**Background**

Primary schools and coding clubs want a building toy that shows children how a program moves a real machine. We need a buildable coding robot kit for children from six. It makes a tray-carrying robot, a slewing crane and a racing car. All three must stand finished at once, so that groups can work side by side.

**Goals**

- The robot carries 100 g in its tray, drives at 0.2 m/s or more on fresh cells and turns on the spot.
- The crane lifts 50 g through at least 150 mm, at least 150 mm from its slewing axis, and swings it 120 degrees to either side. The load stays up when the motor stops. A caught hook must not tip the crane.
- The car rolls freely by hand and has no drive.
- Children build and take apart by hand, without tools. No single joint needs more than 30 N, and a build holds together when carried.
- Robot and crane take programs by wireless and from our printed code strips, which are 15 mm wide, 0.4 mm thick and of any length. The crane also answers a push button and our existing infrared handset. The robot shows a signal light.

**Constraints**

- Volume: 20,000 kits a year.
- Price: middle of the market, so both piece cost and tooling matter.
- Each build, ready for use, fits a shelf 400 mm long with 320 mm of headroom.
- The whole kit with cells weighs at most 1.5 kg.
- Supply: 6 V from AA cells (IEC LR6, up to 14.5 mm across and 50.5 mm long) in each powered build, about 3 W in play, 3 hours on a set.
- Cells are reachable only with a tool, and opening the cover leaves no loose fastener.
- Indoor use on tables and floors, with drops and blocked motors as everyday events.
- EN 71-1 and EN IEC 62115 apply.

**Design reasoning**

**What the three builds ask for**

The crane sets the hardest loads. A load built from kit pieces weighs about 45 g, so with 50 g on it the string carries 0.095 kg × 9.81 = 0.93 N. The robot, near 0.52 kg, carries 0.1 kg more. Children will also block wheels, hold the boom and catch the hook, so every drive needs a limit of its own.

**One grid, set by the AA cell**

All pieces share one hole pitch, and the battery case has to be a building block too. At 7 mm a case three pitches high is 21 mm. Less a 4.4 mm socket floor and a 1.6 mm door, that leaves 15 mm for a 14.5 mm cell. At 6 mm only 12 mm would remain. At 8 mm the crane would stand about 325 mm high and miss the shelf.

Blocks are 7 mm thick with edges 4.7 mm beyond the last hole. Thin plates are 4.6 mm, so two margins and a plate make 14 mm, exactly two pitches, and stacks stay on the grid.

**A joint that a child can pull apart**

Screws and nuts would hold better but need tools. Pegs on one block's edge go into another's face instead. The 4.2 mm stem slides in a 4.4 mm hole and only two small pads, 4.48 mm across, grip. Each pad is squeezed by 0.04 mm against about 500 N/mm, which is 20 N. Two pads at a friction of 0.3 give 12 N.

Pads and holes are each held to ±0.036 mm. Combined statistically that spreads the force over 4 to 20 N, and the extreme stack gives 1 to 23 N. A window through the peg lets its cheeks spring. Pegs are 3.3 mm long, so two can meet in one block hole from opposite faces. Slit acetal pins join face to face.

**One gearmotor, five times**

Wheels, winch and slew could each have their own gearbox, at three times the tooling. One module serves all: a 130-size can motor, a 3:1 crown stage and three 3:1 spur stages, 81:1 in all.

- Torque: 0.7 mN m × 81 × 0.65 = 0.037 N m rated.
- Speed: 12,500 / 81 = 154 rpm.
- Blocked: the bridges chop at 0.15 V / 0.39 Ω = 0.38 A. The winding, 6 V / 1 A = 6 Ω, then heats with 0.9 W, and the output reaches 0.064 N m.

Nylon and acetal gears alternate through the train.

**The robot: wheel loads kept off the gearbox**

A wheel pushed straight into the motor's socket would hang on 5 mm of plastic. Each motor therefore lies 21 mm above its axle and drives it through two 21-tooth gears, and the axle runs in two side plates. On 40 mm wheels 154 rpm is 0.32 m/s, and about a fifth less at rated torque.

The tail could be a swivelling castor, but that kicks sideways on reversing. A hard, crowned acetal roller on an axle that doesn't swivel slips instead. With about 1 N on it, 71 mm behind the axle, a turn needs 1 × 0.2 × 0.071 = 0.014 N m. Wheels 116 mm apart supply that with 0.12 N each, or 0.0024 N m of their 0.037.

**The boom's angle**

The boom runs 182 mm between its bends, at 45 degrees. The string hangs 174 mm from the slewing axis and the winch lifts 182 mm. At 60 degrees the reach drops to 136 mm, and at 30 degrees the lift drops to 144 mm. Both miss.

**Slewing with a clutch**

A 9-tooth pinion drives a 54-tooth wheel, 6:1. The deck and load weigh about 3 N. On the turntable's foot, which slides at a radius of about 15.5 mm, a friction of 0.3 makes that 0.014 N m. The overhung load, 0.93 N × 174 mm = 0.16 N m, bears on the foot's edge and adds up to 0.3 × 0.16 = 0.05 N m, about 0.06 in all. Unlimited, the blocked motor would give 0.064 × 6 = 0.38 N m, or 63 N on the stop pin, which the turntable's rib meets at a lever of 6.1 mm. A ratchet ring in the wheel slips at 0.11 N m, so the pin sees 18 N.

**A winch that slips before the crane tips**

The string pulls at 11.2 mm on the drum: 0.93 N × 11.2 mm = 0.010 N m, about 0.015 with friction. Gears would pass the full motor torque to a caught hook. Two motors drive through round rubber bands instead, which slip at an estimated 0.03 N m together. That is 2.7 N at the drum and about 2 N at the hook, after the string has rubbed on two boom strips and the sheave.

The load hangs some 154 mm ahead of the battery cases. On these alone the crane, about 5.6 N with its centre roughly 70 mm behind their front, would tip at 5.6 × 70 / 154 = 2.5 N, a thin margin that relies on string friction. Each rail therefore has a foot under its front end, 27 mm ahead of the cases: a green block on edge over a flat blue beam, 23.4 + 7 = 30.4 mm, as high as beam and case beside it. With the feet the crane weighs about 5.7 N, its centre lies roughly 95 mm behind their front, and it tips at 5.7 × 95 / 127 = 4.3 N, above even the 2.7 N at the drum. Swung sideways, the hook hangs up to 99 mm outside a case. With the centre about midway, 81 mm inside, that takes 5.7 × 81 / 99 = 4.7 N.

There is no brake. The load turns each rotor with 0.010 / 2 / 81 = 0.06 mN m, while the motor's idle current of 0.07 A points to about 0.27 mN m of drag.

**Cells, boards and code strips**

Each powered build has two cases of two cells. One four-cell box would be simpler, but two cases also form the robot's side walls and the crane's main feet, where the cells add ballast. Each case has a slide switch and a resettable fuse under a welded lid. The door hooks in at one end and closes with two captive M2 screws in brass inserts.

The controller holds the main board, meant for wireless and the motor bridges, behind keyed ports. Button, light, infrared receiver and reader are separate modules on three-core leads. The strip runs right through the reader in a track 15.6 mm wide, so its length is free. Two reflex sensors read clock and code, which makes the speed of the child's hand matter less.

The winch leads pass with their plugs through an 18.4 mm window in the deck and hang in a slack loop across the slew.

**Moulds for 20,000 kits**

At this volume the structural pieces are injection moulded in ABS. Blocks part in their middle plane, where the pegs lie, so pegs need no slides. Large plates take pegs in their edges and need four. Pockets 2.5 mm deep from both faces keep blocks light and walls even. Shafts are acetal, bushes HDPE, tyres pressed natural rubber. Can motors, cells, switches, bands and string are bought.

**Order of assembly and service**

The factory closes gearmotors, cases and modules. The child builds the car from its chassis, the robot from its tray and legs, and the crane from its bridge down to the feet, then pedestal, deck, boom and winch. Plugs go in last. The robot's battery doors face outward. The crane's face the floor, so it is laid over to change cells.

**Check against the brief**

- Robot speed: 0.26 m/s at rated torque with 6 V at the motor. Diode, fuses and bridge take part of that voltage, so it is to be tested.
- Turning on the spot: met, with 0.0024 N m needed of 0.037.
- 100 g in the tray: even a drag of a tenth of the weight needs only 6.1 N × 0.1 × 0.02 m = 0.012 N m of the wheels' 0.074. At the tray's front edge it pulls forward with 0.04 N m against an estimated 0.065 from head and controller. To be tested.
- Lift travel of 182 mm and reach of 174 mm, against 150 mm each: met. The bands' grip, estimated at twice what 50 g needs, is to be tested.
- Swing: the stop allows 150 degrees each way, and the clutch passes 0.11 N m where about 0.06 is needed. Whether the winch leads' slack loop follows freely is to be tested.
- Load holds without power: to be tested.
- Caught hook: 2 N against 4.3 N, and without string friction 2.7 N. The bands' slip is an estimate, so it is to be tested.
- Joint force: one peg needs at most 23 N, within the 30 N. Large pieces miss it on a straight pull: a crane battery case sits on ten pegs, nominally 120 N, and has to be rocked off a few at a time. That and shafts pressed into hubs are to be tested. Even a five-hole edge has up to three pegs, or 36 N, so on every edge with three or more, most must lose their pads and only locate. At the top of their scatter even two pegs need 24 + 8 × √2 = 35 N, so edges with two, such as those of the crane's front feet, are in question as well. How many may still grip within 30 N, and yet hold a build together when carried, has to be worked out, also for joining pins: a controller sits on four, of about 9 N each.
- Carrying: the loosest peg holds only 1 N. Most pieces have several, of which fewer will grip once pads are gone, and the car's roll bars hang on one each. To be tested.
- Car rolling freely: its axles have 0.2 mm of play in their holes. To be tested.
- Wireless, button, handset and signal light: the modules and ports are there, but the boards' circuits, wireless among them, aren't drawn. They have to be designed before release, then tested.
- Shelf: met. The crane is about 357 mm long with its load and 290 mm high, against 400 and 320. The robot, about 220 mm high, and the car, about 200 mm long, are smaller.
- Mass: estimated 1,350 g, to be weighed.
- Three hours: missed by the sum. 3 W × 3 h = 9 Wh, but at 0.5 A an alkaline cell gives only about 1.5 Ah, so four give 4 × 1.2 V × 1.5 Ah = 7.2 Wh, or 2.4 hours. Would the buyer accept that, or 3 hours at a mean of 2.4 W? Both run the cells below 1.2 V, where the 3.3 V rail may fail as two motors start, so the supply's low end has to be worked out, then tested.
- Code strips: the track fits them; reading at hand speed is to be tested.
- Tool-only cell access: met, with two screws in each door. Washers 3 mm across keep these captive under 2.2 mm holes; the pull they stand is to be tested.
- Toy standards: to be tested.
- Drops and blocked motors: the bridges hold a blocked winding to 0.9 W, but how warm it gets, and what a fall breaks, isn't shown. To be tested.
- Cost: not costed. The 69 moulded shapes are the main burden; their tooling and the piece cost have to be worked out before release.

Two limits remain. A peg in a large plate's edge blocks the hole behind it, and moves are timed, since no axis has an encoder.

**Pegs that hold too hard**

The model that follows doesn't have the pegs without pads. That holds up the kit's release; the run time waits for the buyer's answer.

design.py (build123d, millimetres) builds the pieces and their assembly, and ends with product, the parts list, where each made piece names the folder of its shop programs. Its other words: bodies: what moves as one, the first standing still; joins: how the copies of a body hold; joints: a tree, each at 0 in the pose drawn; stops: copies that meet at the end of a range; couples: gears, screws, belts and cables; cables: drawn only; order: each copy with the way it comes from, and how far; show: about six seconds of the product at work; yearly: how many are made in a year; spec: the ratings, loads, sizes and flows of such a product; drives: what moves each axis; tools: tool points with their payload; tolerances: datums, sizes and fits that matter, by piece. Part 1 of 3:

FILE: design.py
"""Buildable coding robot kit: a tray robot, a slewing crane and a racing car from one system of pegged blocks."""

import math
from functools import cache

from build123d import *


# ---------------------------------------------------------------- sizes of the block system
PITCH = 7
HOLE = 4.4  # takes a peg tight and a shaft free
BIG_HOLE = 5.6
HOLE_MOUTH = 0.4  # countersink at 45 degrees: leads a peg in, and seats a joining pin's collar
BLOCK = 7  # thickness of a block
MARGIN = 4.7  # from a block's last hole to its edge
THIN = 2 * PITCH - 2 * MARGIN  # a thin plate and two margins make two pitches
THIN_GAP = 0.1  # between thin plates that lie side by side
THIN_CORNER = 2.6
DIAMOND = 1.9  # cores between the holes of a thin plate
NOTCH = 0.6  # marks each pitch on a thin plate's edge
# A peg's stem slides in the hole; it grips only by two small pads, under which its cheeks and the hole's ring spring (500 N/mm a side).
# That takes 12 N to push in or pull out, and 4 to 20 N over the moulding's scatter, at 15 MPa in the ring (25 at most).
PEG, PEG_STEM, PEG_LENGTH, PEG_CHAMFER = 4.48, 4.2, 3.3, 0.3  # the stem's play takes up the scatter of the pitch along an edge
PEG_WINDOW, PEG_WINDOW_LENGTH, PEG_BORE = 1.6, 2.1, 2.2  # a peg that stands along the draw has the bore instead
PAD_AT, PAD_LENGTH, PAD_WIDTH = 1.3, 0.6, 1
FIT_BAND = 0.036  # pads and holes are held so closely to either side
LEAD_IN = 0.4
RING_WALL = 1
RIB = 2.3  # ties neighbouring rings
EDGE_WALL = 1.2
POCKET_DEPTH, POCKET_DRAFT = 2.5, 2
SCALLOP_DEPTH, SCALLOP_RADIUS = 0.6, 5.5
SOCKET_DEPTH = 3.4
CABLE_WINDOW = 2 * PITCH + HOLE  # in the middle of a base plate; a plug passes it
BEND = 45  # of the yellow angle blocks
DRAFT = 1
SLOPE = math.tan(math.radians(DRAFT))
ADAPTER_WIDTH, ADAPTER_THICK, ADAPTER_LEG = 10, 3.6, 22.4
SCOOP_WIDTH, SCOOP_WALL = 4.6, 2.4  # hollows on the round of a white corner
PIN_LENGTH, PIN_BORE, PIN_SLIT, PIN_COLLAR = 6.6, 2.4, 1, 5.05

# ---------------------------------------------------------------- shafts and what goes on them
SHAFT, SHAFT_RIB = 4.2, 1.6  # cross section
GRIP = 0.07  # a cross bore is so much smaller than the shaft
BORE_LAND, BORE_DRAFT = 2.4, 0.6
BUSH, BUSH_LENGTH, HALF_BUSH_LENGTH = 9, 7, 4
CAP, CAP_LENGTH = 9.6, 4.6
BOSS = 7.4  # round a cross bore
WEB = 1.8
LARGE_WHEEL, LARGE_HUB, LARGE_WIDTH = 40, 33, 8
SMALL_WHEEL, SMALL_HUB, SMALL_WIDTH = 30, 23, 7
BEAD_HEIGHT, BEAD_WIDTH = 0.7, 2.2  # keeps a tyre on its hub
TYRE_STRETCH = 0.7  # a tyre is moulded, and drawn, so much smaller than its hub
TREAD_PITCH, TREAD_WIDTH, TREAD_DEPTH = 2.2, 0.9, 0.5
PULLEY, PULLEY_WIDTH, PULLEY_FLOOR = 29.5, 7.4, 25.5
SPOKE_HOLE, SPOKE_CIRCLE = 3.2, 14  # the ring of eight holes in pulleys and small hubs
SPOOL, SPOOL_WIDTH, SPOOL_BARREL, SPOOL_GAP = 25, 17.6, 19, 7.6
WINDING = 23.6  # over the second layer of string
STRING = 1.2
BAND = 1.5
TURNTABLE_TOP, TURNTABLE_FOOT, TURNTABLE_HEIGHT, TURNTABLE_STEP = 40, 34, 27, 15
SLEW_RANGE = 150  # to each side
STOP_RIB = 2 * PITCH * math.sin(math.radians(180 - SLEW_RANGE)) - PEG  # meets a pin one pitch from the axis
ROLLER_CROWN = 1.5
EYE, EYE_STEM, EYE_LENGTH, PUPIL = 17, 8.6, 8.5, 6

LOW = (Align.CENTER, Align.CENTER, Align.MIN)
HIGH = (Align.CENTER, Align.CENTER, Align.MAX)
X, Y, Z = Vector(1, 0, 0), Vector(0, 1, 0), Vector(0, 0, 1)


def row(count):
    return [(i - (count - 1) / 2) * PITCH for i in range(count)]


def grid(nx, ny):
    return [(x, y) for x in row(nx) for y in row(ny)]


def heading(x, y, angle):
    return Location((x, y, 0), (0, 0, angle))


def turned(profile):
    """A body of revolution about z from its (radius, z) outline."""
    with BuildPart() as body:
        with BuildSketch(Plane.XZ):
            Polygon(*profile, align=None)
        revolve(axis=Axis.Z)
    return body.part


def post(diameter, root, tip):
    """A round boss, or the core of a hole, that narrows by the draft from the height root to the height tip."""
    return turned([(0, root), (diameter / 2, root), (diameter / 2 - abs(tip - root) * SLOPE, tip), (0, tip)])


def drafted(section, root, tip, angle=DRAFT):
    """A prism of a sketch on z = 0, from the height root to the height tip, toward which it narrows."""
    neutral = Plane((0, 0, root), z_dir=Z * (tip - root))
    with BuildPart() as prism:
        extrude(section.moved(Pos(0, 0, root)), amount=abs(tip - root), dir=neutral.z_dir)
        draft(prism.faces().filter_by(Plane.XY, reverse=True), neutral, angle)
    return prism.part


def both_ways(section, height):
    """About z = 0, where the mould parts."""
    return [drafted(section, 0, side * height / 2) for side in (1, -1)]


# ---------------------------------------------------------------- blocks
@cache
def peg_stem():
    """A stem along x from the root, with a pad to each side."""
    with BuildPart() as pin:
        with BuildSketch(Plane.YZ.offset(-0.3)):
            Circle(PEG_STEM / 2)
        extrude(amount=PEG_LENGTH + 0.3)
        chamfer(pin.edges().group_by(Axis.X)[-1], PEG_CHAMFER)
        with BuildSketch(Plane.YZ.offset(PAD_AT - PAD_LENGTH / 2)):
            Circle(PEG / 2)
            Rectangle(2 * PEG, PAD_WIDTH, mode=Mode.INTERSECT)
        extrude(amount=PAD_LENGTH)
    return pin.part


@cache
def peg():
    """The window leaves two cheeks that spring under the pads."""
    stem = peg_stem()
    with BuildPart() as pin:
        add(stem)
        Box(PEG_WINDOW_LENGTH, PEG_WINDOW, 2 * PEG, align=(Align.MIN, Align.CENTER, Align.CENTER), mode=Mode.SUBTRACT)
    return pin.part


@cache
def hole_core(depth, outside=0.0):
    """A hole along z with its mouth on z = 0; the core begins so far outside."""
    r, mouth = HOLE / 2, HOLE / 2 + HOLE_MOUTH
    shank = [(0, -outside), (mouth, -outside)] if outside else [(0, 0)]
    return turned([*shank, (mouth, 0), (r, HOLE_MOUTH), (r, depth), (0, depth)]).solid()


@cache
def star_pocket():
    """Between four rings."""
    with BuildSketch() as star:
        Rectangle(PITCH - RIB, PITCH - RIB)
        with GridLocations(PITCH, PITCH, 2, 2):
            Circle(HOLE / 2 + RING_WALL, mode=Mode.SUBTRACT)
    return star.sketch


@cache
def edge_pocket():
    """Between two rings and the outer wall, which lies toward x."""
    with BuildSketch() as half_star:
        with Locations((RIB / 2, 0)):
            Rectangle(MARGIN - EDGE_WALL - RIB / 2, PITCH - 4, align=(Align.MIN, Align.CENTER))
        with GridLocations(0, PITCH, 1, 2):
            Circle(HOLE / 2 + RING_WALL, mode=Mode.SUBTRACT)
    return half_star.sketch


def straight(nx, ny, big=(), pegged=True, window=False):
    """Layout of a rectangular block. Pegs alternate: the +y edge and the +x end have them at the outermost holes."""
    xs, ys = row(nx), row(ny)
    a, b = xs[-1] + MARGIN, ys[-1] + MARGIN
    sides = [(heading(x, ys[-1], 90), i % 2 == 0) for i, x in enumerate(xs)] + [(heading(x, ys[0], 270), i % 2 == 1) for i, x in enumerate(xs)]
    sides += [(heading(xs[-1], y, 0), j % 2 == 0) for j, y in enumerate(ys)] + [(heading(xs[0], y, 180), j % 2 == 1 or ny == 1) for j, y in enumerate(ys)]
    edges = [heading(x, y, angle) for x in row(nx - 1) for y, angle in ((ys[-1], 90), (ys[0], 270))]
    edges += [heading(x, y, angle) for y in row(ny - 1) for x, angle in ((xs[-1], 0), (xs[0], 180))]
    left_out = [*big, *grid(3, 3) * window]
    return dict(
        outline=[(-a, -b), (a, -b), (a, b), (-a, b)], holes=[h for h in grid(nx, ny) if h not in left_out], big=list(big), window=window,
        pegs=[s for s, on in sides if on and pegged], scallops=[s for s, on in sides if not on and pegged],
        sockets=[s for s, on in sides if on and not pegged], stars=grid(nx - 1, ny - 1), edges=edges, cores=[])


def bent(angle, first, second):
    """Layout of a one-row block with two legs from a common hole: along x, and at the angle.
    A leg is (holes, its large hole, inner pegs, outer pegs), counted from the bend."""
    shape = dict(outline=[], holes=[(0, 0)], big=[], window=False, pegs=[], scallops=[], sockets=[], stars=[], edges=[], cores=[])
    mitre = MARGIN / math.tan(math.radians(angle / 2))
    for (count, big, inner, outer), turn, side in ((first, 0, 1), (second, angle, -1)):
        leg, end = heading(0, 0, turn), count * PITCH + MARGIN
        corners = [(-mitre, -side * MARGIN), (end, -side * MARGIN), (end, side * MARGIN)] if side > 0 else [(mitre, -MARGIN), (end, -MARGIN), (end, MARGIN)]
        shape["outline"] += [tuple((leg * Pos(*c)).position)[:2] for c in corners]
        shape["pegs"].append(leg * heading(count * PITCH, 0, 0))
        for k in range(count + 1):
            if k:
                shape["big" if k == big else "holes"].append(tuple((leg * Pos(k * PITCH, 0)).position)[:2])
                shape["edges"] += [leg * heading((k - 0.5) * PITCH, 0, way) for way in (90, -90) if k > 1 or angle > 90 or way != 90 * side]
            for pegs, way in ((inner, 90 * side), (outer, -90 * side)):
                if k in pegs or k > 1:
                    shape["pegs" if k in pegs else "scallops"].append(leg * heading(k * PITCH, 0, way))
    shape["cores"] = [(3.2, 3.2)] if angle == 90 else []
    return shape


BLOCKS = {
    "beam 5": straight(5, 1, [(0, 0)]),
    "beam 11": straight(11, 1, [(0, 0)]),
    "block 3x5": straight(5, 3, [(0, -PITCH)]),
    "block 5x11": straight(11, 5, [(0, -2 * PITCH), (5 * PITCH, 0)]),
    "rail": straight(23, 5, pegged=False),
    "base plate": straight(17, 11, pegged=False, window=True),
    "right angle": bent(90, (10, 6, (3, 5, 7, 9), (0, 2, 4, 6, 8, 10)), (4, 2, (2, 4), (1, 3))),
    "short angle": bent(180 - BEND, (5, 3, (2, 4), (1, 3, 5)), (5, 4, (3, 5), (2, 4))),
    "long angle": bent(180 - BEND, (5, 3, (2, 4), (1, 3, 5)), (7, 4, (3, 5, 7), (2, 4, 6))),
}


def edge_socket():
    """The room of a peg in the edge of a large plate, along x from the last hole."""
    with BuildPart() as socket:
        with BuildSketch(Plane.YZ.offset(MARGIN - SOCKET_DEPTH)):
            Circle(HOLE / 2)
        extrude(amount=SOCKET_DEPTH + 2)
    return socket.part


@cache
def through_hole(diameter, thickness):
    """Countersunk at both mouths."""
    r, face = diameter / 2, thickness / 2
    return turned([(0, -face), (r + HOLE_MOUTH, -face), (r, HOLE_MOUTH - face), (r, face - HOLE_MOUTH), (r + HOLE_MOUTH, face), (0, face)]).solid()


def pocket(section, side):
    return drafted(Sketch([section]), side * (BLOCK / 2 - POCKET_DEPTH), side * (BLOCK / 2 + 0.1), -POCKET_DRAFT)


def block(kind):
    """A block about its middle plane: ringed holes, pockets from both faces, pegs and scallops or sockets on the edges."""
    shape, star, half_star, one_peg, socket = BLOCKS[kind], star_pocket(), edge_pocket(), peg(), edge_socket()
    with BuildSketch() as outline:
        Polygon(*shape["outline"], align=None)
    with BuildSketch() as window:
        RectangleRounded(CABLE_WINDOW, CABLE_WINDOW, HOLE / 2)
    with BuildPart() as part:
        add(both_ways(outline.sketch, BLOCK))
        if shape["window"]:
            add([drafted(window.sketch, 0, side * BLOCK, -DRAFT) for side in (1, -1)], mode=Mode.SUBTRACT)
        if shape["pegs"]:
            with Locations(*[s * Pos(MARGIN + SCALLOP_RADIUS - SCALLOP_DEPTH, 0) for s in shape["scallops"]]):
                add(turned([(0, -BLOCK), (SCALLOP_RADIUS + BLOCK * SLOPE, -BLOCK), (SCALLOP_RADIUS, 0), (SCALLOP_RADIUS + BLOCK * SLOPE, BLOCK), (0, BLOCK)]), mode=Mode.SUBTRACT)
            with Locations(*[s * Pos(MARGIN, 0) for s in shape["pegs"]]):
                add(one_peg)
        with BuildSketch(mode=Mode.PRIVATE) as pockets:
            with Locations(*shape["edges"]):
                add(half_star)
            if shape["stars"]:
                with Locations(*shape["stars"]):
                    add(star)
            for centre in shape["cores"]:
                with Locations(centre):
                    Circle(0.9)
            for centre in shape["big"]:
                with Locations(centre):
                    Circle(BIG_HOLE / 2 + RING_WALL, mode=Mode.SUBTRACT)
            if shape["window"]:
                RectangleRounded(CABLE_WINDOW + 2 * EDGE_WALL, CABLE_WINDOW + 2 * EDGE_WALL, HOLE / 2 + RING_WALL, mode=Mode.SUBTRACT)
            if shape["sockets"]:
                with Locations(*[s * Pos(MARGIN / 2 + 0.5, 0) for s in shape["sockets"]]):
                    Rectangle(MARGIN - 1, HOLE + 2 * RING_WALL, mode=Mode.SUBTRACT)
        cores = [pocket(face, side) for face in pockets.faces() for side in (1, -1)]
        cores += [through_hole(size, BLOCK).moved(Pos(x, y)) for size, holes in ((HOLE, shape["holes"]), (BIG_HOLE, shape["big"])) for x, y in holes]
        add(cores, mode=Mode.SUBTRACT, clean=False)
        if shape["sockets"]:
            with Locations(*shape["sockets"]):
                add(socket, mode=Mode.SUBTRACT, clean=False)
    return part.part


def make_beam_5():
    return block("beam 5")


def make_beam_11():
    return block("beam 11")


def make_block_3x5():
    return block("block 3x5")


def make_block_5x11():
    return block("block 5x11")


def make_rail():
    return block("rail")


def make_base_plate():
    return block("base plate")


def make_right_angle():
    return block("right angle")


def make_short_angle():
    return block("short angle")


def make_long_angle():
    return block("long angle")


# ---------------------------------------------------------------- thin plates, strips, corners and adapters
def diamonds(nx, ny):
    with BuildSketch() as cores, GridLocations(PITCH, PITCH, nx - 1, ny - 1):
        Rectangle(DIAMOND, DIAMOND, rotation=45)
    return cores.sketch


def thin_plate(nx, ny):
    """About its middle plane; each half is low enough to leave the mould without draft."""
    length, width = nx * PITCH - THIN_GAP, ny * PITCH - THIN_GAP
    holes = [through_hole(HOLE, THIN).moved(Pos(x, y)) for x, y in grid(nx, ny)]
    with BuildPart() as plate:
        with BuildSketch(Plane.XY.offset(-THIN / 2)):
            RectangleRounded(length, width, THIN_CORNER)
            with Locations(*[(x, side * width / 2) for x in row(nx - 1) for side in (1, -1)], *[(side * length / 2, y) for y in row(ny - 1) for side in (1, -1)]):
                RegularPolygon(NOTCH, 4, mode=Mode.SUBTRACT)
            if ny > 1:
                add(diamonds(nx, ny), mode=Mode.SUBTRACT)
        extrude(amount=THIN, clean=False)
        add(holes, mode=Mode.SUBTRACT, clean=False)
    return plate.part


PLATES = {"strip 5": (5, 1), "strip 9": (9, 1), "strip 11": (11, 1), "strip 13": (13, 1), "plate 2x7": (7, 2), "plate 3x5": (5, 3),
          "plate 3x7": (7, 3), "plate 3x9": (9, 3), "plate 3x11": (11, 3), "plate 5x11": (11, 5), "plate 11x11": (11, 11)}


def make_strip_5():
    return thin_plate(*PLATES["strip 5"])


def make_strip_9():
    return thin_plate(*PLATES["strip 9"])


def make_strip_11():
    return thin_plate(*PLATES["strip 11"])


def make_strip_13():
    return thin_plate(*PLATES["strip 13"])


def make_plate_2x7():
    return thin_plate(*PLATES["plate 2x7"])


def make_plate_3x5():
    return thin_plate(*PLATES["plate 3x5"])


def make_plate_3x7():
    return thin_plate(*PLATES["plate 3x7"])


def make_plate_3x9():
    return thin_plate(*PLATES["plate 3x9"])


def make_plate_3x11():
    return thin_plate(*PLATES["plate 3x11"])


def make_plate_5x11():
    return thin_plate(*PLATES["plate 5x11"])


def make_plate_11x11():
    return thin_plate(*PLATES["plate 11x11"])


CORNERS = {"narrow corner": (2, 3, 2), "wide corner": (3, 2, 2)}  # holes across, along x, along y


def corner_holes(kind):
    """The cores through the leg along x and through the leg along y, each from far outside. They countersink the outer mouths only"""
    across, *legs = CORNERS[kind]
    planes = (Plane((MARGIN + (legs[0] - 1) * PITCH / 2, -THIN, 0), X, Y), Plane((-THIN, MARGIN + (legs[1] - 1) * PITCH / 2, 0), Y, X))
    return [[plane * hole_core(THIN + 1, THIN - 1).moved(Pos(x, y)) for x, y in grid(count, across)]
            + [Solid.extrude(plane.offset(1 - THIN) * face, plane.z_dir * 2 * THIN) for face in diamonds(count, across).faces()] for plane, count in zip(planes, legs)]


def corner(kind):
    """Two thin legs along x and y; the origin lies on the inner edge, a margin from the first holes."""
    across, *legs = CORNERS[kind]
    a, b = (MARGIN + (count - 0.5) * PITCH - THIN_GAP / 2 for count in legs)
    holes = corner_holes(kind)
    with BuildSketch() as section:
        Polygon((0, 0), (0, b), (-THIN, b), (-THIN, -THIN), (a, -THIN), (a, 0), align=None)
        fillet(section.vertices().sort_by_distance((-THIN, -THIN, 0))[0], THIN)
    with BuildPart() as part:
        add(both_ways(section.sketch, across * PITCH - THIN_GAP))
        with BuildSketch(*[Plane.XY.offset(z - SCOOP_WIDTH / 2) for z in row(across)]):
            with Locations((0.8, 0.8)):
                Rectangle(2 * THIN, 2 * THIN, align=Align.MAX)
                Circle(SCOOP_WALL + 1.2, mode=Mode.SUBTRACT)
        extrude(amount=SCOOP_WIDTH, mode=Mode.SUBTRACT)
        add(holes[0] + holes[1], mode=Mode.SUBTRACT)
    return part.part


def make_narrow_corner():
    return corner("narrow corner")


def make_wide_corner():
    return corner("wide corner")


ADAPTER_PEGS = [heading(MARGIN + k * PITCH, 0, 270) for k in (0, 2)] + [heading(0, MARGIN + k * PITCH, 180) for k in (0, 2)]


def adapter_holes():
    """The cores through the middle of the leg along x and of the leg along y."""
    return [Solid.make_cylinder(HOLE / 2, ADAPTER_THICK + 4, Plane(start, z_dir=way)) for start, way in (((MARGIN + PITCH, -3, 0), Y), ((-3, MARGIN + PITCH, 0), X))]


def make_adapter():
    """An L with two pegs and a hole in each leg; the origin lies on its outer edge."""
    one_peg, holes = peg(), adapter_holes()
    with BuildPart() as part:
        with BuildSketch() as section:
            Polygon((0, 0), (ADAPTER_LEG, 0), (ADAPTER_LEG, ADAPTER_THICK), (ADAPTER_THICK, ADAPTER_THICK), (ADAPTER_THICK, ADAPTER_LEG), (0, ADAPTER_LEG), align=None)
            fillet(section.vertices().sort_by_distance((ADAPTER_THICK, ADAPTER_THICK, 0))[0], 3)
            fillet(section.vertices().sort_by_distance((0, 0, 0))[0], 2)
            fillet([v for v in section.vertices() if abs(v.X + v.Y - ADAPTER_LEG - ADAPTER_THICK) < 0.01], 1.5)
        extrude(amount=ADAPTER_WIDTH / 2, taper=DRAFT, both=True)
        with Locations(*ADAPTER_PEGS):
            add(one_peg)
        with Locations((2.4, 2.4)):
            Cylinder(0.9, 2 * ADAPTER_WIDTH, mode=Mode.SUBTRACT)
        add(holes, mode=Mode.SUBTRACT)
    return part.part


def make_joining_pin():
    """Joins two faces. Its collar lies in the two countersinks and keeps half of it in each hole; slit along its length, it springs and holds with about 9 N"""
    r, collar, half, bore = PEG / 2, PIN_COLLAR / 2, PIN_LENGTH / 2, PIN_BORE / 2
    upper = [(collar, 0.05), (r, collar - r + 0.05), (r, half - 0.3), (r - 0.3, half), (bore, half)]
    tube = turned([(a, -z) for a, z in upper[::-1]] + upper)
    with BuildPart() as pin:
        add(tube)
        Box(PIN_COLLAR, PIN_SLIT, PIN_LENGTH, align=(Align.MAX, Align.CENTER, Align.CENTER), mode=Mode.SUBTRACT)
    return pin.part


# ---------------------------------------------------------------- shafts, bushes, wheels and pulleys
def cross(less=0.0):
    with BuildSketch() as section:
        Rectangle(2 * SHAFT, SHAFT_RIB - less)
        Rectangle(SHAFT_RIB - less, 2 * SHAFT)
        Circle((SHAFT - less) / 2, mode=Mode.INTERSECT)
    return section.sketch


def cross_bore(low, high, waist=0):
    """Grips the shaft on a straight land to each side of the waist, where the cores meet, and opens from there by their draft."""
    section, start, stop = cross(GRIP), max(low, waist - BORE_LAND), min(high, waist + BORE_LAND)
    mouths = [drafted(section, land, end, -BORE_DRAFT) for land, end in ((start, low), (stop, high)) if end != land]
    with BuildPart() as bore:
        extrude(section.moved(Pos(0, 0, start)), amount=stop - start)
        if mouths:
            add(mouths)
    return bore.part


def shaft(length):
    """Along z from 0."""
    section, r = cross(), SHAFT / 2 + 0.1
    ends = turned([(0, 0), (r - 0.5, 0), (r, 0.5), (r, length - 0.5), (r - 0.5, length), (0, length)])
    with BuildPart() as part:
        extrude(section, amount=length)
        add(ends, mode=Mode.INTERSECT)
    return part.part


SHAFTS = (14, 24, 40, 49, 77, 110, 133)


def make_shaft_14():
    return shaft(SHAFTS[0])


def make_shaft_24():
    return shaft(SHAFTS[1])


def make_shaft_40():
    return shaft(SHAFTS[2])


def make_shaft_49():
    return shaft(SHAFTS[3])


def make_shaft_77():
    return shaft(SHAFTS[4])


def make_shaft_110():
    return shaft(SHAFTS[5])


def make_shaft_133():
    return shaft(SHAFTS[6])


def sleeve(diameter, length, through=True):
    """Along z from 0, widest in the middle."""
    r, lean = diameter / 2, length / 2 * SLOPE
    body = turned([(0, 0), (r - LEAD_IN, 0), (r - lean, LEAD_IN), (r, length / 2), (r - lean, length - LEAD_IN), (r - LEAD_IN, length), (0, length)])
    bore = cross_bore(0, length, length / 2) if through else cross_bore(0, length - 1.2, length - 1.2)
    with BuildPart() as part:
        add(body)
        add(bore, mode=Mode.SUBTRACT)
    return part.part


def make_bush():
    return sleeve(BUSH, BUSH_LENGTH)


def make_half_bush():
    return sleeve(BUSH, HALF_BUSH_LENGTH)


def make_axle_cap():
    return sleeve(CAP, CAP_LENGTH, through=False)


def dished(rim, inner, width):
    """Outline of a wheel that is closed at z = width / 2 and cored from the other side; rim runs from the open side to the closed one."""
    half, lean = width / 2, (width - WEB) * SLOPE
    return [(0, -half), (BOSS / 2, -half), (BOSS / 2 + lean, half - WEB), (inner - lean, half - WEB), (inner, -half), *rim, (0, half)]


def hub_rim(diameter, width):
    r, half, bead = diameter / 2, width / 2, BEAD_WIDTH / 2
    return [(r - 0.3, -half), (r - 0.05, 0.3 - half), (r, -bead), (r + BEAD_HEIGHT, 0.5 - bead), (r + BEAD_HEIGHT, bead - 0.5), (r, bead), (r - 0.05, half - 0.3), (r - 0.3, half)]


def make_large_hub():
    half = LARGE_WIDTH / 2
    body, bore = turned(dished(hub_rim(LARGE_HUB, LARGE_WIDTH), LARGE_HUB / 2 - WEB, LARGE_WIDTH)), cross_bore(-half, half)
    boss = post(HOLE + 2.4, half - 1, half - 3)
    with BuildPart() as hub:
        add(body)
        with GridLocations(2 * PITCH, 2 * PITCH, 2, 2):
            add(boss)
            Cylinder(HOLE / 2, LARGE_WIDTH, mode=Mode.SUBTRACT)
        with BuildSketch(Plane.XY.offset(half)):  # shallow groove round the bush
            Circle(6.8)
            Circle(BUSH / 2 + 0.5, mode=Mode.SUBTRACT)
        extrude(amount=-0.4, mode=Mode.SUBTRACT)
        add(bore, mode=Mode.SUBTRACT)
    return hub.part


def spoked(profile, width):
    body, bore = turned(profile), cross_bore(-width / 2, width / 2)
    with BuildPart() as wheel:
        add(body)
        with PolarLocations(SPOKE_CIRCLE / 2, 8):
            Cylinder(SPOKE_HOLE / 2, width, mode=Mode.SUBTRACT)
        add(bore, mode=Mode.SUBTRACT)
    return wheel.part


def make_small_hub():
    return spoked(dished(hub_rim(SMALL_HUB, SMALL_WIDTH), SMALL_HUB / 2 - WEB, SMALL_WIDTH), SMALL_WIDTH)


def make_pulley():
    r, floor, half = PULLEY / 2, PULLEY_FLOOR / 2, PULLEY_WIDTH / 2
    rim = [(r - 0.4, -half), (r, 0.4 - half), (r, -2.2), (floor, -0.6), (floor, 0.6), (r, 2.2), (r, half - 0.4), (r - 0.4, half)]
    return spoked(dished(rim, floor - 1.4, PULLEY_WIDTH), PULLEY_WIDTH)


def make_tail_roller():
    """Hard and crowned: it rolls ahead, and slips sideways when the robot turns"""
    r, half = LARGE_WHEEL / 2, LARGE_WIDTH / 2
    inside = dished([], r - ROLLER_CROWN - 1.2, LARGE_WIDTH)[:-1]
    bore = cross_bore(-half, half)
    with BuildPart() as roller:
        with BuildSketch(Plane.XZ):
            with BuildLine():
                Polyline((r - ROLLER_CROWN, half), (0, half), *inside, (r - ROLLER_CROWN, -half))
                ThreePointArc((r - ROLLER_CROWN, -half), (r, 0), (r - ROLLER_CROWN, half))
            make_face()
        revolve(axis=Axis.Z)
        add(bore, mode=Mode.SUBTRACT)
    return roller.part


def tyre(diameter, hub, width):
    r, seat, half, bead = diameter / 2, (hub - TYRE_STRETCH) / 2, width / 2, BEAD_WIDTH / 2
    with BuildPart() as part:
        with BuildSketch(Plane.XZ) as section:
            Polygon((seat, -half), (r, -half), (r, half), (seat, half), (seat, bead), (seat + BEAD_HEIGHT, bead - 0.5), (seat + BEAD_HEIGHT, 0.5 - bead), (seat, -bead), align=None)
            chamfer(section.vertices().group_by(Axis.X)[-1], 1.1)
        revolve(axis=Axis.Z)
        with PolarLocations(r, 4 * round(math.pi * diameter / TREAD_PITCH / 4), start_angle=2):
            Box(2 * TREAD_DEPTH, TREAD_WIDTH, width, mode=Mode.SUBTRACT)
    return part.part


def make_large_tyre():
    return tyre(LARGE_WHEEL, LARGE_HUB, LARGE_WIDTH)


def make_small_tyre():
    return tyre(SMALL_WHEEL, SMALL_HUB, SMALL_WIDTH)


def make_spool():
    """Winch drum and tip sheave: two broad flanges, cored from both ends."""
    r, barrel, half, gap = SPOOL / 2, SPOOL_BARREL / 2, SPOOL_WIDTH / 2, SPOOL_GAP / 2
    outer = [(barrel, gap), (r - 0.8, gap + 0.2), (r, gap + 1), (r - 0.1, half - 0.8), (r - 0.9, half)]
    inner = [(r - 2.1, half), (r - 2.2, gap + 2), (barrel - WEB, gap + 1.8), (barrel - WEB - 0.1, WEB / 2), (BOSS / 2 + 0.1, WEB / 2), (BOSS / 2, half), (0, half)]
    body, bore = turned([(a, -z) for a, z in (outer + inner)[::-1]] + outer + inner), cross_bore(-half, half)
    with BuildPart() as spool:
        add(body)
        add(bore, mode=Mode.SUBTRACT)
    return spool.part


def make_turntable():
    """A ribbed foot that slides on the pedestal and a wider top for the deck; along z from the foot's rim. The rib inside the foot is the slew's stop."""
    foot, top, step, height = TURNTABLE_FOOT / 2 - 0.5, TURNTABLE_TOP / 2, TURNTABLE_STEP, TURNTABLE_HEIGHT
    low, high = step * SLOPE, (height - step) * SLOPE
    body = turned([(0, 0), (BOSS / 2, 0), (BOSS / 2 + low, step), (foot - WEB - low, step), (foot - WEB, 0), (foot - low, 0), (foot, step), (top, step),
                   (top - high, height), (top - 1.3, height), (top - 1.3 - high, step + WEB), (0, step + WEB)])
    boss, rib, centre = post(HOLE + 2.4, step + 1, height), post(1.8, step + 0.5, 0), cross_bore(0, step + WEB, 8)
    keyed = cross_bore(step + WEB, height, step + WEB)
    plain = turned([(0, step + WEB), (1.6, step + WEB), (1.75, height - 3.5), (HOLE / 2, height - 3.5), (HOLE / 2, height - HOLE_MOUTH), (HOLE / 2 + HOLE_MOUTH, height), (0, height)])
    with BuildSketch() as bar, Locations((-SHAFT / 2, 0)):
        Rectangle(foot - WEB / 2 - SHAFT / 2, STOP_RIB, align=(Align.MAX, Align.CENTER))
    stop = drafted(bar.sketch, 0.5, step + 0.5, -BORE_DRAFT)
    with BuildPart() as table:
        add([body, stop])
        with PolarLocations(foot - 0.3, 36, start_angle=5):
            add(rib)
        with PolarLocations(2 * PITCH, 4):
            add(boss)
        add(centre, mode=Mode.SUBTRACT)
        with Locations((2 * PITCH, 0), (-2 * PITCH, 0)):
            add(keyed, mode=Mode.SUBTRACT)
        with Locations((0, 2 * PITCH), (0, -2 * PITCH)):
            add(plain, mode=Mode.SUBTRACT)
    return table.part


def make_eye():
    """A disc with a dark well on a stem; its hollow peg points to -z from the origin."""
    stem, back, pin = EYE_STEM / 2, EYE_LENGTH - 2.4, peg_stem()
    disc = turned([(0, 0), (stem - 0.1, 0), (stem, back), (EYE / 2, back), (EYE / 2, EYE_LENGTH - 0.5), (EYE / 2 - 0.5, EYE_LENGTH), (0, EYE_LENGTH)])
    well = turned([(0, EYE_LENGTH), (PUPIL / 2, EYE_LENGTH), (PUPIL / 2 - 0.1, 1.4), (PEG_BORE / 2, 1.4), (PEG_BORE / 2 - 0.05, 0.9 - PEG_LENGTH), (0, 0.9 - PEG_LENGTH)])
    with BuildPart() as eye:
        add(disc)
        add(pin, rotation=(0, 90, 0))
        add(well, mode=Mode.SUBTRACT)
    return eye.part


# ---------------------------------------------------------------- sizes of the electric modules
WALL, FLOOR = 2.2, 1.6
SKIRT, LIP, LIP_PLAY = 1.15, 1.1, 0.05  # locates one shell in the other
EDGE_ROUND = 1.4
SOCKET_FLOOR = SOCKET_DEPTH + 1  # a floor with a grid of sockets
FLOOR_CORE = 3
SCREW, SCREW_LENGTH, SCREW_HEAD, SCREW_HOLE, PILOT = 2.2, 9.5, 4.2, 2.4, 1.75  # thread-forming
CLEAR_PILOT = 1.95  # in polycarbonate, which a tight screw cracks
SCREW_BOSS, WELL, WELL_BOSS = 4.4, 4.5, 6.6
BOARD = 1.6
LEAD_NOTCH, LEAD_Z = (4.4, 2.8), 1.75  # a lead leaves so high in its notch
SHUT_OFF = 3  # degrees
LEAD_SLOT, RELIEF_FLANGE = (3.4, 1.1), (6.4, 0.7)

# A shell's plan: its ends along x, half its width, the corner radius at each end, the heights of its underside, seam and top,
# and the notch where its lead leaves.
MOTOR = dict(x=(-10.4, 57.6), half=2 * PITCH + 1.2, r=(9.5, 3), low=-9.2, seam=1, top=14.1, lip=0.6, lead=Pos(57.6, 0, 1))
BATTERY = dict(x=(-49, 43), half=19.5, r=(3, 3), low=0, seam=18.2, top=3 * PITCH, lead=Pos(43, 0, 13.3))
CONTROLLER = dict(x=(-5 * PITCH - MARGIN, 5 * PITCH + MARGIN), half=5 * PITCH + MARGIN, r=(5, 5), low=0, seam=8, top=26)
READER = dict(x=(-4 * PITCH - MARGIN, 4 * PITCH + MARGIN), half=2 * PITCH + MARGIN, r=(3, 3), low=0, seam=8, top=3 * PITCH, lead=Pos(26, 2 * PITCH + MARGIN, 8) * Rot(0, 0, 90))
SENSOR = dict(x=(-17.4, 17.4), half=17.4, r=(5, 5), low=0, seam=7, top=14.5, lead=Pos(17.4, 0, 7))
RECEIVER = dict(x=(-22.5, 22.5), half=7, r=(2.8, 2.8), low=0, seam=2.8, top=9.4, lead=Pos(22.5, 0, 2.8))

# Gearmotor: z is the output axis, x the axis of the can motor. All of its inside
MODULE = 0.5
MOTOR_TEETH, CROWN_TEETH, PINION_TEETH, WHEEL_TEETH = 8, 24, 10, 30
SHIFT, BACKLASH = 0.3, 0.1  # in modules
STAGE = WHEEL_TEETH / PINION_TEETH
RATIO = CROWN_TEETH / MOTOR_TEETH * STAGE**3
CENTRES = MODULE * (PINION_TEETH + WHEEL_TEETH) / 2
GEAR_PIN, GEAR_BORE, GEAR_PRESS = 2, 2.1, 0.06
PIN_FOOT, GEAR_SEAT = -8.3, -6.1
SHORT_PIN, SHORT_PIN_FOOT = 16, PIN_FOOT + 0.1  # clear of its bore's floor
CAN, CAN_FLATS, CAN_LENGTH, CAN_CAP, CAN_BOSS, CAN_SHAFT, CAN_TAGS = 20.1, 15.1, 25, 5, 6.1, 9, 6.6  # size 130
CAN_FRONT = 23.5
OUTPUT_HUB, OUTPUT_BORE, OUTPUT_SOCKET, BEARING_WAIST = 7.5, 7.7, 5.3, 11.8
GEAR_TOP, GEAR_END_PLAY = 9.1, 0.3
MOTOR_FACE_HOLES = [(k * PITCH, 0) for k in (3, 5, 7)]
MOTOR_SIDE_HOLES = [k * PITCH for k in range(2, 7)]
MOTOR_SCREWS = [(5, 11, 0, 3), (52.5, -11, 3, -3)]  # x, y, and the way to the walls that the boss is tied to
MOTOR_RPM, MOTOR_RATED, MOTOR_STALL, GEAR_EFFICIENCY = 12500, 0.0007, 0.0036, 0.65
IDLE_AMPS, STALL_AMPS = 0.07, 1  # of the bare motor on 6 V
SENSE_OHMS, SENSE_VOLTS = 0.39, 0.15  # each bridge chops its motor's current at 0.38 A: a blocked motor takes 0.9 W, and its last teeth bear 16 MPa
MOTOR_PEAK = MOTOR_STALL * (SENSE_VOLTS / SENSE_OHMS - IDLE_AMPS) / (STALL_AMPS - IDLE_AMPS)

# Slew reduction, 6 to 1, with a ratchet clutch in its wheel
SLEW_MODULE, SLEW_PINION, SLEW_WHEEL, SLEW_SHIFT = 0.8, 9, 54, 0.4  # the pair spans three pitches along and two across
GEAR_HUB = 2 * MARGIN - 0.9  # lies in the gap that a beam leaves
SLEW_FACE = (0.4, 4.4)  # heights of the teeth above the end of the hub that bears on the plate
CLUTCH_RING, CLUTCH_WALL, CLUTCH_DEPTH = 33, 1, 2.6  # each half of the ring gives 11.6 N/mm
CLUTCH_BORE, CLUTCH_NOSE, CLUTCH_CATCH, CLUTCH_NOTCHES = 36, 3, 0.5, 10
CLUTCH_SLIP = 0.11  # N m: the two noses ride out of their notches with 3.1 N each

# Battery case: two AA cells to IEC LR6. Its inside
CELL, CELL_LENGTH, CELL_PIP, CELL_Y, CELL_Z = 14.3, 50.3, 1.2, 7.4, 11.9
BULKHEADS, BULKHEAD_TOP, BULKHEAD = (-44.2, 2 * PITCH), 17.6, 1.3
CELL_START = (sum(BULKHEADS) - CELL_LENGTH) / 2
CELL_FLOAT, CELL_STOP_Y, CELL_STOP_TOP = 0.5, 13, 14.5  # a knocked cell moves so far, then meets a rib that spares its contact
CONTACT, CONTACT_WIDTH, CONTACT_PRELOAD = 0.2, 8, 0.9  # 6.4 N/mm: 6 N and 730 MPa on this cell, 2 N on the shortest
CONTACT_TAG, CONTACT_FOLD, CONTACT_TIP = 4.5, 12.4, 2.7  # below the bulkhead's top
BATTERY_SOCKETS = [(x - PITCH / 2, y) for x, y in grid(12, 5)]
BATTERY_SIDE_HOLES, BATTERY_MIDDLE = [k * PITCH for k in range(-6, 1)], 10.8
BATTERY_BLIND_HOLE, BLIND_PAD = PITCH, HOLE + 2.4  # the hole beside the cells' terminals ends in a pad, so that no pin can bridge them
BATTERY_DIMPLES, DIMPLE_DEPTH = (2 * PITCH, 3 * PITCH), 1  # the row goes on blind beside the wiring
DOOR_SCREWS, DOOR_WELL, DOOR_WELL_DEPTH, DOOR_SEAT = [(26, 9), (26, -9)], 8, 2.2, 1.4
NAIL_GROOVE, NAIL_GROOVE_X = (5, 1.4, 0.5), 38
# A door screw holds in a brass insert. It is driven once through a retaining washer, which then grips its neck under the door, so that it can't fall out
DOOR_SCREW, DOOR_SCREW_LENGTH, DOOR_THREAD, DOOR_NECK, DOOR_SCREW_HOLE, DOOR_SCREW_HEAD = 2, 8, 3, 1.4, 2.2, (4, 1.6)
RETAINER, RETAINER_BORE, RETAINER_THICK = 3, 1.35, 0.3
INSERT, INSERT_LENGTH, INSERT_BOSS = 3, 4, 6
LID_X, LID_Z, LID_WALL, LID_STEP = (15.1, 40.6), 16.1, 1.1, 33  # shuts switch, fuse and wires in for good
DOOR_HOLES = [(x - 3 * PITCH, y) for x, y in grid(3, 3)]
HOOK_Y, HOOK_WIDTH, HOOK_WALL, HOOK_TOP, HOOK_PLAY, HOOK_SLIDE = 14.1, 3.8, 1.2, 16.5, 0.2, 2.4  # hold the door's far end
SLIDE_L, SLIDE_W, SLIDE_H = 12.7, 6.9, 8  # the slide switch's body
SLIDE_LEVER, SLIDE_LEVER_X, SLIDE_LEVER_Y, SLIDE_TRAVEL = 4, 4, 3, 4
SLIDE_PINS, SLIDE_PIN, SLIDE_PIN_LENGTH = (-4.7, 0, 4.7), 1.2, 3.2
SWITCH_X, SWITCH_SEAT, SWITCH_WINDOW = 36.8, 8.9, 5.6
FUSE, FUSE_THICK, FUSE_X, FUSE_PITCH, FUSE_WIRE, FUSE_STUB = 8.9, 3, 27, 5.1, 0.5, 6

# Controller
CONTROLLER_SOCKETS = [(2 * x, 2 * y) for x, y in grid(5, 5) if abs(x * y) < 4 * PITCH**2]
CONTROLLER_SCREWS = [(x, y, 0, 0) for x in (-32, 32) for y in (-32, 32)]
CONTROLLER_BOARD, CONTROLLER_BOARD_Z, CONTROLLER_SIDE_Z = 71, 15, 15
CONTROLLER_RIBS = [(x * PITCH, y * PITCH) for x, y in ((-1, -3), (-1, 0), (-1, 3), (1, 3), (3, -1))]  # bear the board near the ports
ROCKER_AT, ROCKER_NOTCH = (30, 19), (12, 17)
ROCKER_L = 15  # rim length, in front of the panel
ROCKER_W = 10.5  # rim width
ROCKER_RIM = 1.5  # rim thickness
ROCKER_CUT_L = 13.5  # cut-out length
ROCKER_CUT_W = 8.5  # cut-out width
ROCKER_PANEL_MIN = 0.8  # thinnest panel
ROCKER_PANEL_MAX = 2  # thickest panel
ROCKER_DEPTH = 10.5  # body depth behind the panel's front, without the tabs
ROCKER_TILT = 11  # tilt of the rocker to either side
ROCKER_TAB_W = 2.8  # width of the push-on tabs
ROCKER_TAB_L = 6  # length of the tabs
ROCKER_TABS = [[0, 0], [5, 0]]  # tabs' places, x and y
PORT_LINE, PORT_Z, PORT_HEIGHT = 30.8, 19.2, 5.2  # side-entry JST PH headers, 2 mm pitch
MOTOR_PORTS = [heading(x, PORT_LINE, 90) for x in (-11, -3, 5, 13)]
POWER_PORT = heading(23, PORT_LINE, 90)
PORT_PITCH, PORT_MOUTH, PLUG_END, PLUG_SQUEEZE = 2, 6.4, 14, 0.16  # from the pins outward
SENSOR_PORTS = [heading(PORT_LINE, y, 0) for y in (-22, -12, -2)]
ROCKER_PADS = (18, 19)
LAMPS, LAMP_HOLE = [(27.5, -10), (27.5, -22)], 3.6
GRILLE_AT, GRILLE_SLOT, GRILLE_PITCH = (-23.5, -23), (1.2, 10), 2.4

# Card reader, switch and LED modules, remote receiver
READER_SCREWS = [(2 * PITCH, PITCH, 0, 0), (-2 * PITCH, -PITCH, 0, 0)]
READER_SOCKETS = [h for h in grid(9, 5) if h not in [s[:2] for s in READER_SCREWS]]
READER_BOARD, READER_BOARD_Z, READER_LEAD_X = (50, 26), 7.4, 22
CARD_TRACK, CARD_Z, CARD_MOUTH, CARD_THROAT = 15.6, 12.3, 2.4, 1.2  # a code strip, 15 x 0.4, passes right through from side to side
TRACK_FLOOR, TRACK_ROOF, TRACK_WALL = 10.1, 14.8, 1.4
READER_EYES, READER_EYE = [(-4.5, 0), (4.5, 0)], (4.4, 6.6)  # windows for the two reflex sensors, clock and code
FLUTES, FLUTE, FLUTE_PITCH, FLUTE_Z = 8, 1.2, 2.8, 10.5
SENSOR_SOCKETS = [(x, y) for x, y in grid(5, 5) if (x == 0) != (y == 0)]
SENSOR_SCREWS = [(11, 11, 5, 5), (-11, -11, -5, -5)]
LEAD_PADS = 1.4  # pitch of a lead's three pads
SENSOR_BOARD, SENSOR_BOARD_Z, SENSOR_SEAT, SENSOR_LEAD_X = 29, 5.4, 3, 12
BUTTON, BUTTON_HOLE, BUTTON_PROUD, BUTTON_TRAVEL, BUTTON_PLAY = 15, 15.4, 4.5, 0.25, 0.4
TACT, TACT_BODY, TACT_HEIGHT = 6, 3.4, 4.3
RECEIVER_BOARD, RECEIVER_LEAD_X = (40.4, 9.2, 1), 18.7
KEYS, KEY, KEY_PROUD, KEY_WALL = [(1, 0), (12, 0)], (9.4, 7), 1.1, 0.6
KEY_SWITCH, KEY_PLAY = 2.5, 0.4  # height of the tact switch under each key, and the gap over it
RECEIVER_WINDOW_X = -14


# ---------------------------------------------------------------- shells
def plan(shape, inset=0.0):
    (start, end), half = shape["x"], shape["half"] - inset
    with BuildSketch(Plane.XY.offset(shape["seam"])) as outline:
        with Locations(((start + end) / 2, 0)):
            Rectangle(end - start - 2 * inset, 2 * half)
        for side, radius in zip((0, -1), shape["r"]):
            fillet(outline.vertices().group_by(Axis.X)[side], radius - inset)
    return outline.sketch


def drawn(shape, inset, to):
    """The plan, set in by inset, drawn from the seam to the height to."""
    outline, depth = plan(shape, inset), to - shape["seam"]
    with BuildPart() as body:
        extrude(outline, amount=abs(depth), dir=Z * math.copysign(1, depth), taper=DRAFT)
    return body.part


def joint_ring(shape, outer, inner, height):
    outside, inside = plan(shape, outer), plan(shape, inner)
    with BuildPart() as ring:
        extrude(outside, amount=height)
        extrude(inside, amount=height, mode=Mode.SUBTRACT)
    return ring.part


def lead_notch(shape, lower):
    """In a lower shell it is open through the lip; where it lies below the seam its sides lean, for the mould to shut on."""
    (width, height), sunk = LEAD_NOTCH, shape["seam"] - shape["lead"].position.Z
    with BuildPart() as notch:
        with BuildSketch(Plane(shape["lead"])):
            Rectangle(2 * WALL + 1, width)
        extrude(amount=max(height, sunk) + (LIP + 0.1) * lower, taper=-SHUT_OFF if sunk else 0)
    return notch.part


def shell(shape, far, floor=FLOOR, inside=()):
    """The lower shell with its lip, or the upper with its rebate. inside: bosses and ribs."""
    lower = far < shape["seam"]
    outside, hollow = drawn(shape, 0, far), drawn(shape, WALL, far + (floor if lower else -floor))
    lip = shape.get("lip", LIP)
    joint = joint_ring(shape, SKIRT + LIP_PLAY, WALL, lip) if lower else joint_ring(shape, SKIRT, WALL + LIP_PLAY, lip + 0.1)
    limit = Solid.extrude(plan(shape, WALL / 2 + 0.3).face().moved(Pos(0, 0, -50)), Z * 100)
    with BuildPart() as part:
        add(outside)
        fillet(part.edges().group_by(Axis.Z)[0 if lower else -1], EDGE_ROUND)
        add(hollow, mode=Mode.SUBTRACT)
        for feature in inside:
            add(feature & limit)
        add(joint, mode=Mode.ADD if lower else Mode.SUBTRACT)
        if "lead" in shape and (lower or shape is not BATTERY):
            add(lead_notch(shape, lower), mode=Mode.SUBTRACT)
    return part.part


def rib(x, y, length, width, root, tip, corner=0.0):
    """A drafted rib or boss of that size at its tip."""
    with BuildSketch() as section, Locations((x, y)):
        if corner:
            RectangleRounded(length, width, min(corner, length / 2 - 0.1, width / 2 - 0.1))
        else:
            Rectangle(length, width)
    return drafted(section.sketch, tip, root, -DRAFT)


def pillar(x, y, diameter, root, tip):
    """A drafted round boss or core of that diameter at its tip."""
    return post(diameter + 2 * abs(tip - root) * SLOPE, root, tip).moved(Pos(x, y))


def bosses(screws, diameter, root, tip):
    return [rib(x + dx / 2, y + dy / 2, diameter + abs(dx), diameter + abs(dy), root, tip, diameter / 2) if dx or dy else pillar(x, y, diameter, root, tip) for x, y, dx, dy in screws]


def wells(screws, low, seat):
    """The rooms of the screws' heads, from the underside up to their seats."""
    return [pillar(x, y, WELL, low, seat) for x, y, *_ in screws]


def bores(centres, diameter, low, high):
    return [Solid.make_cylinder(diameter / 2, high - low, Plane((x, y, low))) for x, y, *_ in centres]


def pilots(screws, mouth, end, diameter=PILOT):
    return [post(diameter, mouth, end).moved(Pos(x, y)) for x, y, *_ in screws]


def sockets(centres, mouth, way=1):
    """Blind holes for pegs."""
    return [Plane((x, y, mouth), X, Z * way) * hole_core(SOCKET_DEPTH) for x, y in centres]


def floor_cores(centres, clear_of):
    """Hollows between the sockets of a thick floor, from inside."""
    return [pillar(x, y, FLOOR_CORE, SOCKET_FLOOR, FLOOR) for x, y in centres if all(math.dist((x, y), spot[:2]) > 5.5 for spot in clear_of)]


def side_holes(shape, stations, z, side, depth=WALL + 1):
    return [Plane((x, side * shape["half"], z), X, Y * -side) * hole_core(depth, 2) for x in stations]


def cut(body, *tools):
    with BuildPart() as part:
        add(body)
        for group in tools:
            add(list(group), mode=Mode.SUBTRACT)
    return part.part


# ---------------------------------------------------------------- gearmotor
def make_motor_back_shell():
    """The long pin is pressed in; the short one turns with the output gear, in a greased bore."""
    low, seam, floor = MOTOR["low"], MOTOR["seam"], MOTOR["low"] + 1
    pins, ends = [(0, 0), (CENTRES, 0)], (CAN_FRONT - 0.85, CAN_FRONT + CAN_LENGTH + 0.95)
    inside = bosses(MOTOR_SCREWS, WELL_BOSS, floor, seam) + [pillar(x, y, 4.4, floor, GEAR_SEAT) for x, y in pins]
    inside += [rib(x, 0, 1.3, 10.4, floor, CAN_BOSS / 2) for x in ends]  # bulkheads that take the can's two bosses
    with BuildPart() as forks:
        with BuildSketch(*[Plane.YZ.offset(x) for x in ends]), Locations((0, 2)):
            SlotCenterToCenter(4, CAN_BOSS + 0.1, rotation=90)
        extrude(amount=1, both=True)
    return cut(shell(MOTOR, low, inside=inside), forks.solids(), wells(MOTOR_SCREWS, low, seam - FLOOR), bores(MOTOR_SCREWS, SCREW_HOLE, low, seam),
               bores(pins[:1], GEAR_BORE, PIN_FOOT, GEAR_SEAT), bores(pins[1:], GEAR_PIN - 0.03, PIN_FOOT, GEAR_SEAT),
               side_holes(MOTOR, MOTOR_SIDE_HOLES, low + PITCH, 1), side_holes(MOTOR, MOTOR_SIDE_HOLES, low + PITCH, -1))


def make_motor_front_shell():
    top, seam, floor, stop = MOTOR["top"], MOTOR["seam"], MOTOR["top"] - 1, GEAR_TOP + GEAR_END_PLAY
    inside = bosses(MOTOR_SCREWS, SCREW_BOSS, floor, seam) + [pillar(0, 0, OUTPUT_BORE + 2.6, floor, stop), pillar(CENTRES, 0, 4.4, floor, stop)]
    inside += [pillar(x, y, HOLE + 2.4, floor, CAN_FLATS / 2 + 0.05) for x, y in MOTOR_FACE_HOLES]  # these also hold the can down
    bearing = turned([(0, GEAR_TOP), (OUTPUT_BORE / 2 + 0.06, GEAR_TOP), (OUTPUT_BORE / 2, BEARING_WAIST), (OUTPUT_BORE / 2 + 0.06, top), (0, top)])
    hollows = [pillar(x, y, 3.4, CAN_FLATS / 2, top - SOCKET_FLOOR - 0.2) for x, y in MOTOR_FACE_HOLES]
    height = MOTOR["low"] + 2 * PITCH
    return cut(shell(MOTOR, top, inside=inside), [bearing, pillar(CENTRES, 0, GEAR_PIN + 0.02, GEAR_TOP, 12)], pilots(MOTOR_SCREWS, seam, seam + 10),
               sockets(MOTOR_FACE_HOLES, top, -1), hollows, side_holes(MOTOR, MOTOR_SIDE_HOLES, height, 1), side_holes(MOTOR, MOTOR_SIDE_HOLES, height, -1))

def teeth(count, shift, low, high, addendum=1.0, lean=0.0, module=MODULE):
    """A spur gear, 20 degrees. A pinion (shifted outward) has a tooth on x, a wheel a gap; lean is its draft at the top."""
    pitch, pressure = module * count / 2, math.radians(20)
    base, tip, root = pitch * math.cos(pressure), pitch + module * (addendum + shift), pitch - module * (1.25 - shift)
    involute = lambda r: math.sqrt(max(r * r / base / base - 1, 0)) - math.acos(min(base / r, 1))
    half = lambda r: module * (math.pi / 2 + 2 * shift * math.tan(pressure) - BACKLASH) / 2 / pitch + involute(pitch) - involute(r)
    start, step = max(base, root), 2 * math.pi / count

    def outline(z, less):
        point = lambda r, a: Vector((r - less) * math.cos(a), (r - less) * math.sin(a), z)
        edges = []
        for k in range(count):
            middle = (k + (0.5 if shift < 0 else 0)) * step
            rise, fall = ([point(r, middle + side * (half(r) - less / r)) for r in (root, start, (start + tip) / 2, tip)] for side in (-1, 1))
            edges += [Edge.make_line(*flank[:2]) for flank in (rise, fall) if start > root]
            edges += [Edge.make_three_point_arc(*rise[1:]), Edge.make_line(rise[3], fall[3]), Edge.make_three_point_arc(*fall[:0:-1])]
            edges.append(Edge.make_line(fall[0], point(root, middle + step - half(root) + less / root)))
        return Wire(edges)

    return Solid.make_loft([outline(low, -lean / 2), outline(high, lean / 2)], ruled=True) if lean else Solid.extrude(Face(outline(low, 0)), Z * (high - low))


def pinion(low, high, lean=0.0):
    return teeth(PINION_TEETH, SHIFT, low, high, 0.9, lean)


def wheel(low, high):
    return teeth(WHEEL_TEETH, -SHIFT, low, high)


def gear(*solids):
    with BuildPart() as part:
        add(list(solids))
        Cylinder(GEAR_BORE / 2, 40, mode=Mode.SUBTRACT)
    return part.part


MOTOR_PINION_LENGTH, CROWN_FACE, CROWN_OUTSIDE = 3.6, (-2.75, -1.65), 6.65


def make_motor_pinion():
    return cut(teeth(MOTOR_TEETH, 0.45, 0, MOTOR_PINION_LENGTH, 0.7), bores([(0, 0)], GEAR_PIN - GEAR_PRESS, 0, MOTOR_PINION_LENGTH))


def make_crown_gear():
    """First gear: crown teeth under the motor's pinion, its own pinion below, and a sleeve that carries the third gear."""
    root, tip = CROWN_FACE
    with BuildPart() as tooth:
        with BuildSketch(Plane.YZ.offset(5.55)):
            Polygon((-0.5, root - 0.2), (0.5, root - 0.2), (0.5, root), (0.13, tip), (-0.13, tip), (-0.5, root), align=None)
        extrude(amount=1)
    crown = [tooth.part.moved(Rot(0, 0, (k + 0.5) * 360 / CROWN_TEETH)) for k in range(CROWN_TEETH)]
    return gear(*bores([(0, 0)], 2 * CROWN_OUTSIDE, -3.7, root), *crown, pinion(GEAR_SEAT + 0.05, -3.7), pillar(0, 0, 4, root, 2.95))


def make_second_gear():
    return gear(wheel(GEAR_SEAT + 0.05, -4), pinion(-4, 5.1, lean=0.11))


def make_third_gear():
    return gear(wheel(3, 4.8), pinion(4.8, GEAR_TOP))


def make_output_gear():
    """Pressed home on the short pin: the two make one shaft, which runs in both shells. Its cross socket takes a shaft of the kit."""
    top, floor, r = MOTOR["top"] - GEAR_END_PLAY, MOTOR["top"] - OUTPUT_SOCKET - 0.1, OUTPUT_HUB / 2
    hub = turned([(0, 5.2), (r + 1, 5.2), (r + 1, GEAR_TOP), (r + 0.04, GEAR_TOP), (r - 0.05, top), (0, top)])
    with BuildPart() as part:
        add([wheel(5.2, GEAR_TOP - 0.2), hub])
    return cut(part.part, bores([(0, 0)], GEAR_PIN - GEAR_PRESS, 5, SHORT_PIN_FOOT + SHORT_PIN), [cross_bore(floor, top, floor)])


AXLE_GEAR_TEETH, AXLE_GEAR_FACE = 3 * PITCH, 4  # module 1: a pair spans three pitches


def make_axle_gear():
    face, hub, rim = AXLE_GEAR_FACE / 2, GEAR_HUB / 2, AXLE_GEAR_TEETH / 2 - 3
    boss = turned([(0, -hub), (BOSS / 2, -hub), (BOSS / 2 + hub * SLOPE, 0), (BOSS / 2, hub), (0, hub)])
    toothed = cut(teeth(AXLE_GEAR_TEETH, 0, -face, face, module=1), [pillar(0, 0, 2 * rim, side * face, side * WEB / 2) for side in (1, -1)])
    with BuildPart() as part:
        add([toothed, boss])
    return cut(part.part, [cross_bore(-hub, hub)])


def make_slew_pinion():
    low, high = SLEW_FACE
    with BuildPart() as part:
        add([teeth(SLEW_PINION, SLEW_SHIFT, 0, high + low, 0.8, module=SLEW_MODULE), pillar(0, 0, BOSS, high + low, GEAR_HUB)])
    return cut(part.part, [cross_bore(0, GEAR_HUB, GEAR_HUB - BORE_LAND)])


NOSE_AT = (CLUTCH_BORE - CLUTCH_NOSE) / 2 + CLUTCH_CATCH
CLUTCH_WEB = SLEW_FACE[0] + CLUTCH_DEPTH + 0.2


def make_clutch_hub():
    """Keyed to the slew shaft. Two spokes carry a thin ring, whose two noses lie in notches of the wheel."""
    bore = cross_bore(0, GEAR_HUB, GEAR_HUB / 2)
    with BuildPart() as hub:
        with BuildSketch(Plane.XY.offset(SLEW_FACE[0])):
            Circle((CLUTCH_RING + CLUTCH_WALL) / 2)
            with PolarLocations(NOSE_AT, 2):
                Circle(CLUTCH_NOSE / 2)
            Circle((CLUTCH_RING - CLUTCH_WALL) / 2, mode=Mode.SUBTRACT)
            Rectangle(2 * CLUTCH_WALL + 0.4, CLUTCH_RING)
            Circle(BUSH / 2)
        extrude(amount=CLUTCH_DEPTH)
        add([pillar(0, 0, BOSS, SLEW_FACE[0] + 1, end) for end in (0, GEAR_HUB)])
        add(bore, mode=Mode.SUBTRACT)
    return hub.part


def make_slew_wheel():
    """Turns on the clutch hub, between its spokes and a bush."""
    rim, journal = teeth(SLEW_WHEEL, -SLEW_SHIFT, *SLEW_FACE, module=SLEW_MODULE), pillar(0, 0, BOSS + 0.2, CLUTCH_WEB, GEAR_HUB)
    with BuildPart() as part:
        add([rim, pillar(0, 0, BOSS + 2.6, CLUTCH_WEB, GEAR_HUB - 0.2)])
        with BuildSketch(Plane.XY.offset(CLUTCH_WEB)):
            Circle(CLUTCH_BORE / 2)
            with PolarLocations(NOSE_AT, CLUTCH_NOTCHES):
                Circle(CLUTCH_NOSE / 2 + 0.04)
        extrude(amount=-CLUTCH_WEB, mode=Mode.SUBTRACT)
        add(journal, mode=Mode.SUBTRACT)
    return part.part


def dowel(length):
    with BuildPart() as pin:
        Cylinder(GEAR_PIN / 2, length, align=LOW)
        chamfer(pin.edges().filter_by(GeomType.CIRCLE), 0.2)
    return pin.part


def make_short_gear_pin():
    return dowel(SHORT_PIN)


def make_long_gear_pin():
    return dowel(20)


def make_can_motor():
    """Size 130; its front lies on z = 0 and its flats face y."""
    with BuildPart() as motor:
        for less, top, length in ((0, 0, CAN_LENGTH - CAN_CAP), (1, CAN_CAP - CAN_LENGTH, CAN_CAP)):
            with BuildSketch(Plane.XY.offset(top)):
                Circle((CAN - less) / 2)
                Rectangle(2 * CAN, CAN_FLATS - less, mode=Mode.INTERSECT)
            extrude(amount=-length)
        Cylinder(CAN_BOSS / 2, 1.6, align=LOW)
        Cylinder(GEAR_PIN / 2 + 0.02, 5.2, mode=Mode.SUBTRACT)
        with Locations((0, 0, -CAN_LENGTH)):
            Cylinder(CAN_BOSS / 2, 1.5, align=HIGH)
            with GridLocations(2 * CAN_TAGS, 0, 2, 1):
                Box(0.4, 2, 3, align=HIGH)
    return motor.part


def make_can_motor_shaft():
    return turned([(0, -2.5), (GEAR_PIN / 2, -2.5), (GEAR_PIN / 2, CAN_SHAFT - 0.2), (GEAR_PIN / 2 - 0.2, CAN_SHAFT), (0, CAN_SHAFT)])
